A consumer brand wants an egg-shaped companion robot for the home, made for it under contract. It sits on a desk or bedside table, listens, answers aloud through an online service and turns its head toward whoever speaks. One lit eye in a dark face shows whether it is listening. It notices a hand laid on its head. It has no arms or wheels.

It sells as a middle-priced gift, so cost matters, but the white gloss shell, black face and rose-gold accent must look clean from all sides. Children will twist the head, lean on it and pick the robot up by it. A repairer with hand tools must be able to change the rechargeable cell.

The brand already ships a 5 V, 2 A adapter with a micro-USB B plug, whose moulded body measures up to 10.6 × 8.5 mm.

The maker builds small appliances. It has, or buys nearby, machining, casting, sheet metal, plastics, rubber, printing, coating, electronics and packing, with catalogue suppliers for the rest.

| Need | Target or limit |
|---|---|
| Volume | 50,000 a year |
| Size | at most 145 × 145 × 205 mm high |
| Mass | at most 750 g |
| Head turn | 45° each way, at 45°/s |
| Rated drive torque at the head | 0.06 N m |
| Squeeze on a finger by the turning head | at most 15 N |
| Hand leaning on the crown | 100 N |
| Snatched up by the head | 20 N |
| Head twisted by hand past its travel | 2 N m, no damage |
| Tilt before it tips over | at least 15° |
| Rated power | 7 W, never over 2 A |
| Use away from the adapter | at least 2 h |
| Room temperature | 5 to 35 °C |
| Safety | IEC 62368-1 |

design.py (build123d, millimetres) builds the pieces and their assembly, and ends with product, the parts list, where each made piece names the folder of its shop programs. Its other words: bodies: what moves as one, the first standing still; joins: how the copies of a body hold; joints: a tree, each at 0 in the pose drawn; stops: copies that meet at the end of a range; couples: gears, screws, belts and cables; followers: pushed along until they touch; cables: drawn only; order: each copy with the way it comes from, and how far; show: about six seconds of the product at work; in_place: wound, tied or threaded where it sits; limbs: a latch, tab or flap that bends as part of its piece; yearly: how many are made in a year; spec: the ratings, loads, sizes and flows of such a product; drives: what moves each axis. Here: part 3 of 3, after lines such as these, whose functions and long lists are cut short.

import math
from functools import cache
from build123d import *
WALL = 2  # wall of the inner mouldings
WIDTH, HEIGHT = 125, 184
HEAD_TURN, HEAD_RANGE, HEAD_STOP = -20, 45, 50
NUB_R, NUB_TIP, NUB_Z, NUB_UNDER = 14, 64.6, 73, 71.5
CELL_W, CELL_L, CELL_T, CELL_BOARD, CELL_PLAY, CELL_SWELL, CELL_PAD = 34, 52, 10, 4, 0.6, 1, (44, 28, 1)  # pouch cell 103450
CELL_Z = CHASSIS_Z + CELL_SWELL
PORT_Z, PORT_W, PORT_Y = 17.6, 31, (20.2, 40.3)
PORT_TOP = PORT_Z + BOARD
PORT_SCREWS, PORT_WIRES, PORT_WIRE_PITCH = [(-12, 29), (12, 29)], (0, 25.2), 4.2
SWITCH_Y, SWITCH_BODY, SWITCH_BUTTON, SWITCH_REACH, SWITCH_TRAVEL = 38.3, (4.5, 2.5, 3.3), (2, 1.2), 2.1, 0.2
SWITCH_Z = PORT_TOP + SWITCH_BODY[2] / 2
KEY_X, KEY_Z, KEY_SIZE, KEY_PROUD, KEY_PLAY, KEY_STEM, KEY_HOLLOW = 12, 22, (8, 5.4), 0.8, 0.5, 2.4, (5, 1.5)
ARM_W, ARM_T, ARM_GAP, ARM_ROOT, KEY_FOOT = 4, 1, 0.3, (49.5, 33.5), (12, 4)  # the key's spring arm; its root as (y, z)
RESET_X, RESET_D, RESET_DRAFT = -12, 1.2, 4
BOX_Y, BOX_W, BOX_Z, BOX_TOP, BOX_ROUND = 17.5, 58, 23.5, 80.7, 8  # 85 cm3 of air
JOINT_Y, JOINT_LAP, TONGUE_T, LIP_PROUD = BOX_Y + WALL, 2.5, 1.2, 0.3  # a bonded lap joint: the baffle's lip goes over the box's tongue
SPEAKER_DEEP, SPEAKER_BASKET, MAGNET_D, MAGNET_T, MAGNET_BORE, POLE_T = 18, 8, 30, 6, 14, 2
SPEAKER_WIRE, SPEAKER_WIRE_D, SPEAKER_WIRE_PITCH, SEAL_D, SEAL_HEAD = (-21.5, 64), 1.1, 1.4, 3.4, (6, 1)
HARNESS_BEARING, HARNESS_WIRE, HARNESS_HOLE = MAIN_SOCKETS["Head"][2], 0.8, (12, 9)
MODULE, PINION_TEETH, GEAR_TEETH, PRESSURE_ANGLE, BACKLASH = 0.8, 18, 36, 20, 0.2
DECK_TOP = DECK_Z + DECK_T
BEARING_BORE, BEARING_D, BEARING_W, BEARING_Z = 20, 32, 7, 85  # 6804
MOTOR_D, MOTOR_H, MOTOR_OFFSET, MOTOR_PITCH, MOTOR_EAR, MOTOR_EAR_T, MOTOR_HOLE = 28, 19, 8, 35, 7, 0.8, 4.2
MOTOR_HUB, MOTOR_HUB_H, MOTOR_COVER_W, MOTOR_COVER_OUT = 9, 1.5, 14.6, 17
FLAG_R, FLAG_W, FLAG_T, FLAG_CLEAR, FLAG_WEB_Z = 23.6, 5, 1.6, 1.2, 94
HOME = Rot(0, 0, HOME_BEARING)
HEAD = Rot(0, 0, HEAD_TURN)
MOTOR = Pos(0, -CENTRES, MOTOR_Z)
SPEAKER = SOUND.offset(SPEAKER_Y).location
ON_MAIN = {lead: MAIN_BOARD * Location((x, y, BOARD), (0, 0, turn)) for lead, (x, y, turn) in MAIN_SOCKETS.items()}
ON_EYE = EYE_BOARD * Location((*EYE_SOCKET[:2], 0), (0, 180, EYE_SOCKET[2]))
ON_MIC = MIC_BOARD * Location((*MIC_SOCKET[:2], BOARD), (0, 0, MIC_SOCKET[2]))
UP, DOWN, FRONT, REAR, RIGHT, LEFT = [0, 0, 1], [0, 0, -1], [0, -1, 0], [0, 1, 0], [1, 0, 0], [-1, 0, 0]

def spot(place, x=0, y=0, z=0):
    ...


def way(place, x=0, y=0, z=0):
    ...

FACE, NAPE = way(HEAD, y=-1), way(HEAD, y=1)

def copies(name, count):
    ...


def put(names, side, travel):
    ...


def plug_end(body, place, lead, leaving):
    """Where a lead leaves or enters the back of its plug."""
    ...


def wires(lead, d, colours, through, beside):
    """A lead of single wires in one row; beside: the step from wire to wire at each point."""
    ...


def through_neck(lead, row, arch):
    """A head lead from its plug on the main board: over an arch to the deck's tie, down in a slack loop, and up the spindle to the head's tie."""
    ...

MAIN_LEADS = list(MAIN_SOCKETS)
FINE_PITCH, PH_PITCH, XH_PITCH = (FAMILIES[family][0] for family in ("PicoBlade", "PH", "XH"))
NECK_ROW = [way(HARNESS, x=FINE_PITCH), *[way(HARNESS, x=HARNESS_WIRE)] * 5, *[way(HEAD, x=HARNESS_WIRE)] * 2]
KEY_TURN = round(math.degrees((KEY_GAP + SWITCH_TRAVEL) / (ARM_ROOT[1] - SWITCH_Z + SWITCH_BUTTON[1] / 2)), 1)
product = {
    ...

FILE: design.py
    "joints": [
        {"name": "head turn", "type": "hinge", "on": "body", "moves": "head", "at": [0, 0, BEARING_Z + BEARING_W / 2], "axis": UP,
         "range": [-HEAD_RANGE - HEAD_TURN, HEAD_RANGE - HEAD_TURN]},
        {"name": "motor", "type": "hinge", "on": "body", "moves": "pinion", "at": spot(MOTOR), "axis": UP},
        {"name": "power switch", "type": "slide", "on": "body", "moves": "button", "at": [KEY_X, SWITCH_Y + SWITCH_REACH, SWITCH_Z], "axis": FRONT,
         "range": [0, SWITCH_TRAVEL]},
        {"name": "reset switch", "type": "slide", "on": "body", "moves": "reset button", "at": [RESET_X, SWITCH_Y + SWITCH_REACH, SWITCH_Z], "axis": FRONT,
         "range": [0, SWITCH_TRAVEL]},  # pushed with a pin; the switch's own spring returns it
    ],
    "limbs": [{"name": "power key", "of": "Key cap-1", "box": [[KEY_X - KEY_SIZE[0], SWITCH_Y, PORT_Z], [KEY_X + KEY_SIZE[0], WIDTH / 2, ARM_ROOT[1] - 0.2]],
               "at": [KEY_X, *ARM_ROOT], "axis": LEFT, "range": [0, KEY_TURN]}],
    "followers": [{"joint": "power switch", "between": ["Power switch button-1", "power key"], "toward": -1}],  # the switch's own spring returns it
    "stops": [{"joint": f"{name.lower()} switch", "at": SWITCH_TRAVEL, "between": [f"{name} switch button-1", f"{name} switch-1"]} for name in ("Power", "Reset")],
    "couples": [{"follows": "motor", "drive": "head turn", "ratio": -GEAR_TEETH / PINION_TEETH, "between": ["Pinion-1", "Neck gear-1"]}],
    # The motor pulls in with 0.034 N m at slow speed and runs to 15 rpm; the gears are 2:1 at 90%. Turning the head takes about 0.01 N m.
    "drives": [{"joint": "head turn", "by": ["Neck motor-1", "Motor shaft-1"], "rated": 0.06, "peak": 0.06, "speed": 45, "brake": False}],
    # Supply rails, with the crests of all loads together
    #   VBUS  5 V, 2 A          adapter, through the USB socket, a 2 A resettable fuse and the port lead; 1.95 A at the crests, charging included
    #   VBAT  3.5-4.2 V, 2 A    protected cell, through the cell lead (3 A contacts); 1.8 A at the crests, 0.7 A in the mean;
    #                           charged from VBUS at 0.25 A, between 2 and 44 C by its thermistor
    #   VSYS  3.4-4.6 V, 1.8 A  from VBUS through Schottky diodes, or else from VBAT through a MOSFET (4 A); 220 uF
    #   +5V   5.1 V, 0.3 A      step-up converter, which draws 0.53 A from VSYS at 3.4 V, and 0.4 A on the adapter
    #   +3V3  3.3 V, 0.4 A      low-drop regulator, from VSYS
    # Loads and inputs
    #   neck motor    +5V, 0.2 A    four MOSFETs (5 A each) with flyback diodes, motor lead
    #   speaker       VSYS, 0.9 A   at the crests: MAX98357A strapped to 6 dB, 3.6 V into 4 ohm at most, speaker lead
    #   eye lamps     +5V, 0.1 A    three transistors on the eye board, head lead
    #   microphones   +3V3, 2 mA    I2S input of the radio module, microphone lead
    #   touch         +3V3, 1 mA    AT42QT1010 under the electrode; its logic output goes to the radio module, microphone lead
    #   home switch   3.3 V, 10 mA  an output of the radio module lights it and an input reads it, home lead
    #   reset         3.3 V signal  enable pin of the radio module, port lead; reached through a pinhole
    #   power key     3.3 V signal  wake input of the radio module, port lead; a long press stops the motor and puts it to sleep
    "cables": [
        # Both head leads are threaded through the spindle, plug first. Between their two ties they hang in a slack loop, and twist along the bore.
        *wires("head lead", HARNESS_WIRE, ("red", "black", "blue", "white", "grey"), [
            *through_neck("Head", 0, (-27, 78)), ["head", spot(HEAD, 0, -7, 129.5), FACE], plug_end("head", ON_EYE, "Head", False)],
            [*NECK_ROW, way(HEAD, x=HARNESS_WIRE), way(HEAD, x=FINE_PITCH)]),
        # Its loop in the head lets the dome lie beside the collar while it is plugged
        *wires("microphone lead", HARNESS_WIRE, ("orange", "black", "yellow", "green", "brown", "purple"), [
            *through_neck("Microphone", 1, (-25, 75)), ["head", spot(HEAD, 0, 9, 135), NAPE], ["head", spot(HEAD, 0, 28, 123), NAPE],
            ["head", spot(HEAD, 0, 39, 137), UP], ["head", spot(HEAD, 0, 21, 155), way(HEAD, y=-1, z=0.3)], plug_end("head", ON_MIC, "Microphone", False)],
            [*NECK_ROW, *[way(HEAD, x=FINE_PITCH)] * 5]),
        *wires("motor lead", 1, ("blue", "pink", "yellow", "orange", "red"), [
            ["body", spot(MOTOR, 0, -MOTOR_OFFSET - MOTOR_COVER_OUT, 4 - MOTOR_H), FRONT], ["body", [0, -52, 62], UP], ["body", [11, -49, 71], [1, 0.4, 0]],
            ["body", [25, -38, 70], [0.4, 1, -0.1]], plug_end("body", ON_MAIN["Motor"], "Motor", False)],
            [LEFT, LEFT, UP, UP, [0, XH_PITCH, 0]]),
        *wires("home lead", 0.8, ("red", "black", "white", "green"), [
            ["body", spot(HOME, 0, -FLAG_R, DECK_TOP - WALL), DOWN], ["body", [30, 2, 75], [1, 0.4, -0.3]], ["body", [38, 8, 65], [0.1, 0.3, -1]],
            plug_end("body", ON_MAIN["Home"], "Home", False)],
            [[0.8, 0, 0], [0.1, 0.4, 0.7], [0, 1, 0.3], [0, FINE_PITCH, 0]]),
        *wires("speaker lead", SPEAKER_WIRE_D, ("black", "red"), [
            ["body", spot(SPEAKER, -MAGNET_D / 2 - 2.7, 0, -SPEAKER_BASKET - 0.75), [-1, -1, 0.5]],
            *[["body", [SPEAKER_WIRE[0], y, SPEAKER_WIRE[1]], FRONT] for y in (JOINT_Y, BOX_Y - SEAL_HEAD[1])],
            ["body", [-15.5, 10, 64], RIGHT], plug_end("body", ON_MAIN["Speaker"], "Speaker", False)],
            [[0, 0, 5], *[[0, 0, SPEAKER_WIRE_PITCH]] * 2, [0, 1, 1], [0, PH_PITCH, 0]]),
        *wires("cell lead", 1.4, ("red", "yellow", "black"), [
            ["body", [CELL_L / 2, 0, CELL_Z + CELL_T / 2], RIGHT], ["body", [37, -0.5, 19.5], [1, 0, 1]], ["body", [44, -1.5, 34], [0.4, 0, 1]],
            ["body", [50, -2, 58], UP], ["body", [45, -2, 65], LEFT], plug_end("body", ON_MAIN["Cell"], "Cell", False)],
            [*[[0, 1.4, 0]] * 4, [0, 2, 0], [0, XH_PITCH, 0]]),
        *wires("port lead", 1.1, ("red", "black", "brown", "yellow", "white"), [
            ["body", [*PORT_WIRES, PORT_TOP], [0.9, -0.15, 1]], ["body", [6, 24, 21.8], [1, -0.2, 0]], ["body", [21, 23.5, 21.8], RIGHT],
            ["body", [30.8, 23.5, 31], UP], ["body", [31, 22.5, 58], UP], ["body", [32.5, 14.5, 67], FRONT], plug_end("body", ON_MAIN["Port"], "Port", False)],
            [[PORT_WIRE_PITCH, 0, 0], [3.8, 0.6, 0], *[[0, 1.1, 0]] * 3, [1.1, 0, 0], [0, PH_PITCH, 0]]),
    ],
    "order": [
        {"group": "eye", "steps": [
            {"put": ["Light mask-1"]},
            put(["Iris ring-1", "Status light-1"], FACE, 25), put("Pupil lens-1", FACE, 15),
            {"group": "eye board", "steps": [{"put": ["Eye board-1"]}, put("Head socket-2", NAPE, 10)]},
            put("@eye board", NAPE, 20), put("Head frame-1", NAPE, 20), put(copies("Eye screw", 2), NAPE, 20)]},
        {"group": "crown", "steps": [
            {"put": ["Head dome-1"]},
            {"put": ["Visor bond-1"], "in_place": "poured"}, put("Visor-1", FACE, 40), put(["Touch electrode-1", *copies("Microphone mesh", 2)], DOWN, 90),
            {"group": "microphones", "steps": [
                {"put": ["Microphone board-1"]}, put("Microphone socket-2", DOWN, 10), put(["Touch contact-1", *copies("Microphone gasket", 2)], UP, 10)]},
            put("@microphones", DOWN, 90), put(copies("Microphone screw", 2), DOWN, 90), put("Microphone plug-2", DOWN, 90)]},
        {"group": "motor", "steps": [{"put": ["Neck motor-1", "Motor cover-1", "Motor shaft-1"]}, put("Pinion-1", UP, 15)]},
        {"group": "neck", "steps": [
            {"put": ["Neck deck-1"]},
            put(["Bearing outer ring-1", "Bearing inner ring-1"], UP, 15), put("Bearing plate-1", UP, 15), put(copies("Plate screw", 3), UP, 15),
            put("Home switch-1", UP, 15), put("Home screw-1", UP, 15), put("Spindle-1", UP, 30),
            put("Clutch hub-1", DOWN, 35), put("Neck gear-1", DOWN, 30), put("Friction washer-1", DOWN, 25), put("Wave washer-1", DOWN, 25),
            put("Retaining plate-1", DOWN, 25), put(copies("Retainer screw", 3), DOWN, 30),
            put("@motor", DOWN, 30), put(copies("Motor screw", 2), DOWN, 35), {"put": ["Cable tie-1"], "in_place": "tied"}]},
        {"group": "speaker", "steps": [
            {"put": ["Speaker baffle-1"]},
            put("Speaker gasket-1", FRONT, 30), put(["Speaker frame-1", "Speaker magnet-1", "Speaker cone-1"], FRONT, 30), put(copies("Speaker screw", 4), FRONT, 35),
            {"group": "box", "steps": [{"put": ["Speaker box-1"]}, put("Magnet pad-1", REAR, 10), put(copies("Grommet", 3), UP, 10)]},
            put("@box", FRONT, 15), {"put": ["Lead seal-1"], "in_place": "poured"}, put("Grille seal-1", REAR, 15)]},
        {"group": "port", "steps": [
            {"put": ["Port board-1"]}, put("USB socket-1", UP, 10), *[put([f"{name} switch-1", f"{name} switch button-1"], UP, 10) for name in ("Power", "Reset")]]},
        {"group": "main board", "steps": [{"put": ["Main board-1"]}, put([f"{lead} socket-1" for lead in MAIN_LEADS], UP, 15)]},
        {"group": "core", "steps": [
            {"put": ["Chassis-1"]},
            put("Cell pad-1", DOWN, 20), put("Cell-1", DOWN, 20),  # its lead is laid through the open notch
            put("@port", UP, 60), put(copies("Port screw", 2), UP, 60),
            put("@speaker", UP, 50), put(copies("Box washer", 3), UP, 30), put(copies("Box screw", 3), UP, 30),
            put("@main board", UP, 40), put(copies("Board screw", 4), UP, 20), put(["Port plug-1", "Speaker plug-1"], UP, 15),
            put("@neck", UP, 40), put(copies("Deck screw", 4), DOWN, 60),
            *[{"put": [f"{lead} plug-1"], "path": [[0, 0, 12], side]}  # from the side, under the deck; the cell comes last
              for lead, side in (("Microphone", way(Rot(0, 0, -38), y=-35)), ("Head", way(Rot(0, 0, -38), y=-30)), ("Home", [30, 0, 0]),
                                 ("Motor", [0, -35, 0]), ("Cell", [30, 0, 0]))],
            put("Rim insert-1", UP, 45), put("Neck collar-1", UP, 40), put("@eye", UP, 40), put(copies("Spindle screw", 3), UP, 70),
            put("Head plug-2", NAPE, 15), {"put": ["Cable tie-2"], "in_place": "tied"}, put("@crown", UP, 80), put(copies("Dome screw", 2), NAPE, 40)]},
        *[{"group": f"flank {k}", "steps": [{"put": [f"Flank bezel-{k}"]}, put(f"Flank panel-{k}", [side, 0, 0], 15)]} for k, side in ((1, 1), (2, -1))],
        {"put": ["Body cup-1"]},
        *[{"put": [f"@flank {k}"], "path": [[-20 * side, 0, 0], [0, 0, 75]]} for k, side in ((1, 1), (2, -1))],
        {"put": ["Key cap-1"], "path": [[0, -15, 0], [0, 0, 95]]},
        put("Ballast-1", UP, 110), put("Cell liner-1", UP, 110), put("@core", UP, 110), put(copies("Base screw", 4), DOWN, 20), put("Foot pad-1", DOWN, 10),
    ],
    "show": [
        {"move": {"power key": KEY_TURN}, "seconds": 0.3},
        {"move": {"power key": 0}, "seconds": 0.3},
        {"light": True, "seconds": 0.5},
        {"move": {"head turn": HEAD_RANGE - HEAD_TURN}, "seconds": 1.6},
        {"move": {"head turn": -HEAD_RANGE - HEAD_TURN}, "seconds": 2.2},
        {"move": {"head turn": -HEAD_TURN}, "seconds": 1.1},
    ],
    "spec": {"size": [2 * NUB_TIP, WIDTH, HEIGHT], "grams": 650, "volts": 5, "watts": 7,
             "work": [{"drive": "motor", "by": "motor", "out": "head turn", "travel": 2 * HEAD_RANGE, "newtons": 50, "rated": 34}],
             "loads": [{"on": "Head dome-1", "newtons": 100, "way": DOWN, "at": [0, 0, HEIGHT]},  # a hand that leans on the crown
                       {"on": "Head dome-1", "newtons": 20, "way": UP, "at": [0, 0, HEIGHT]}]},  # snatched up by the head
}
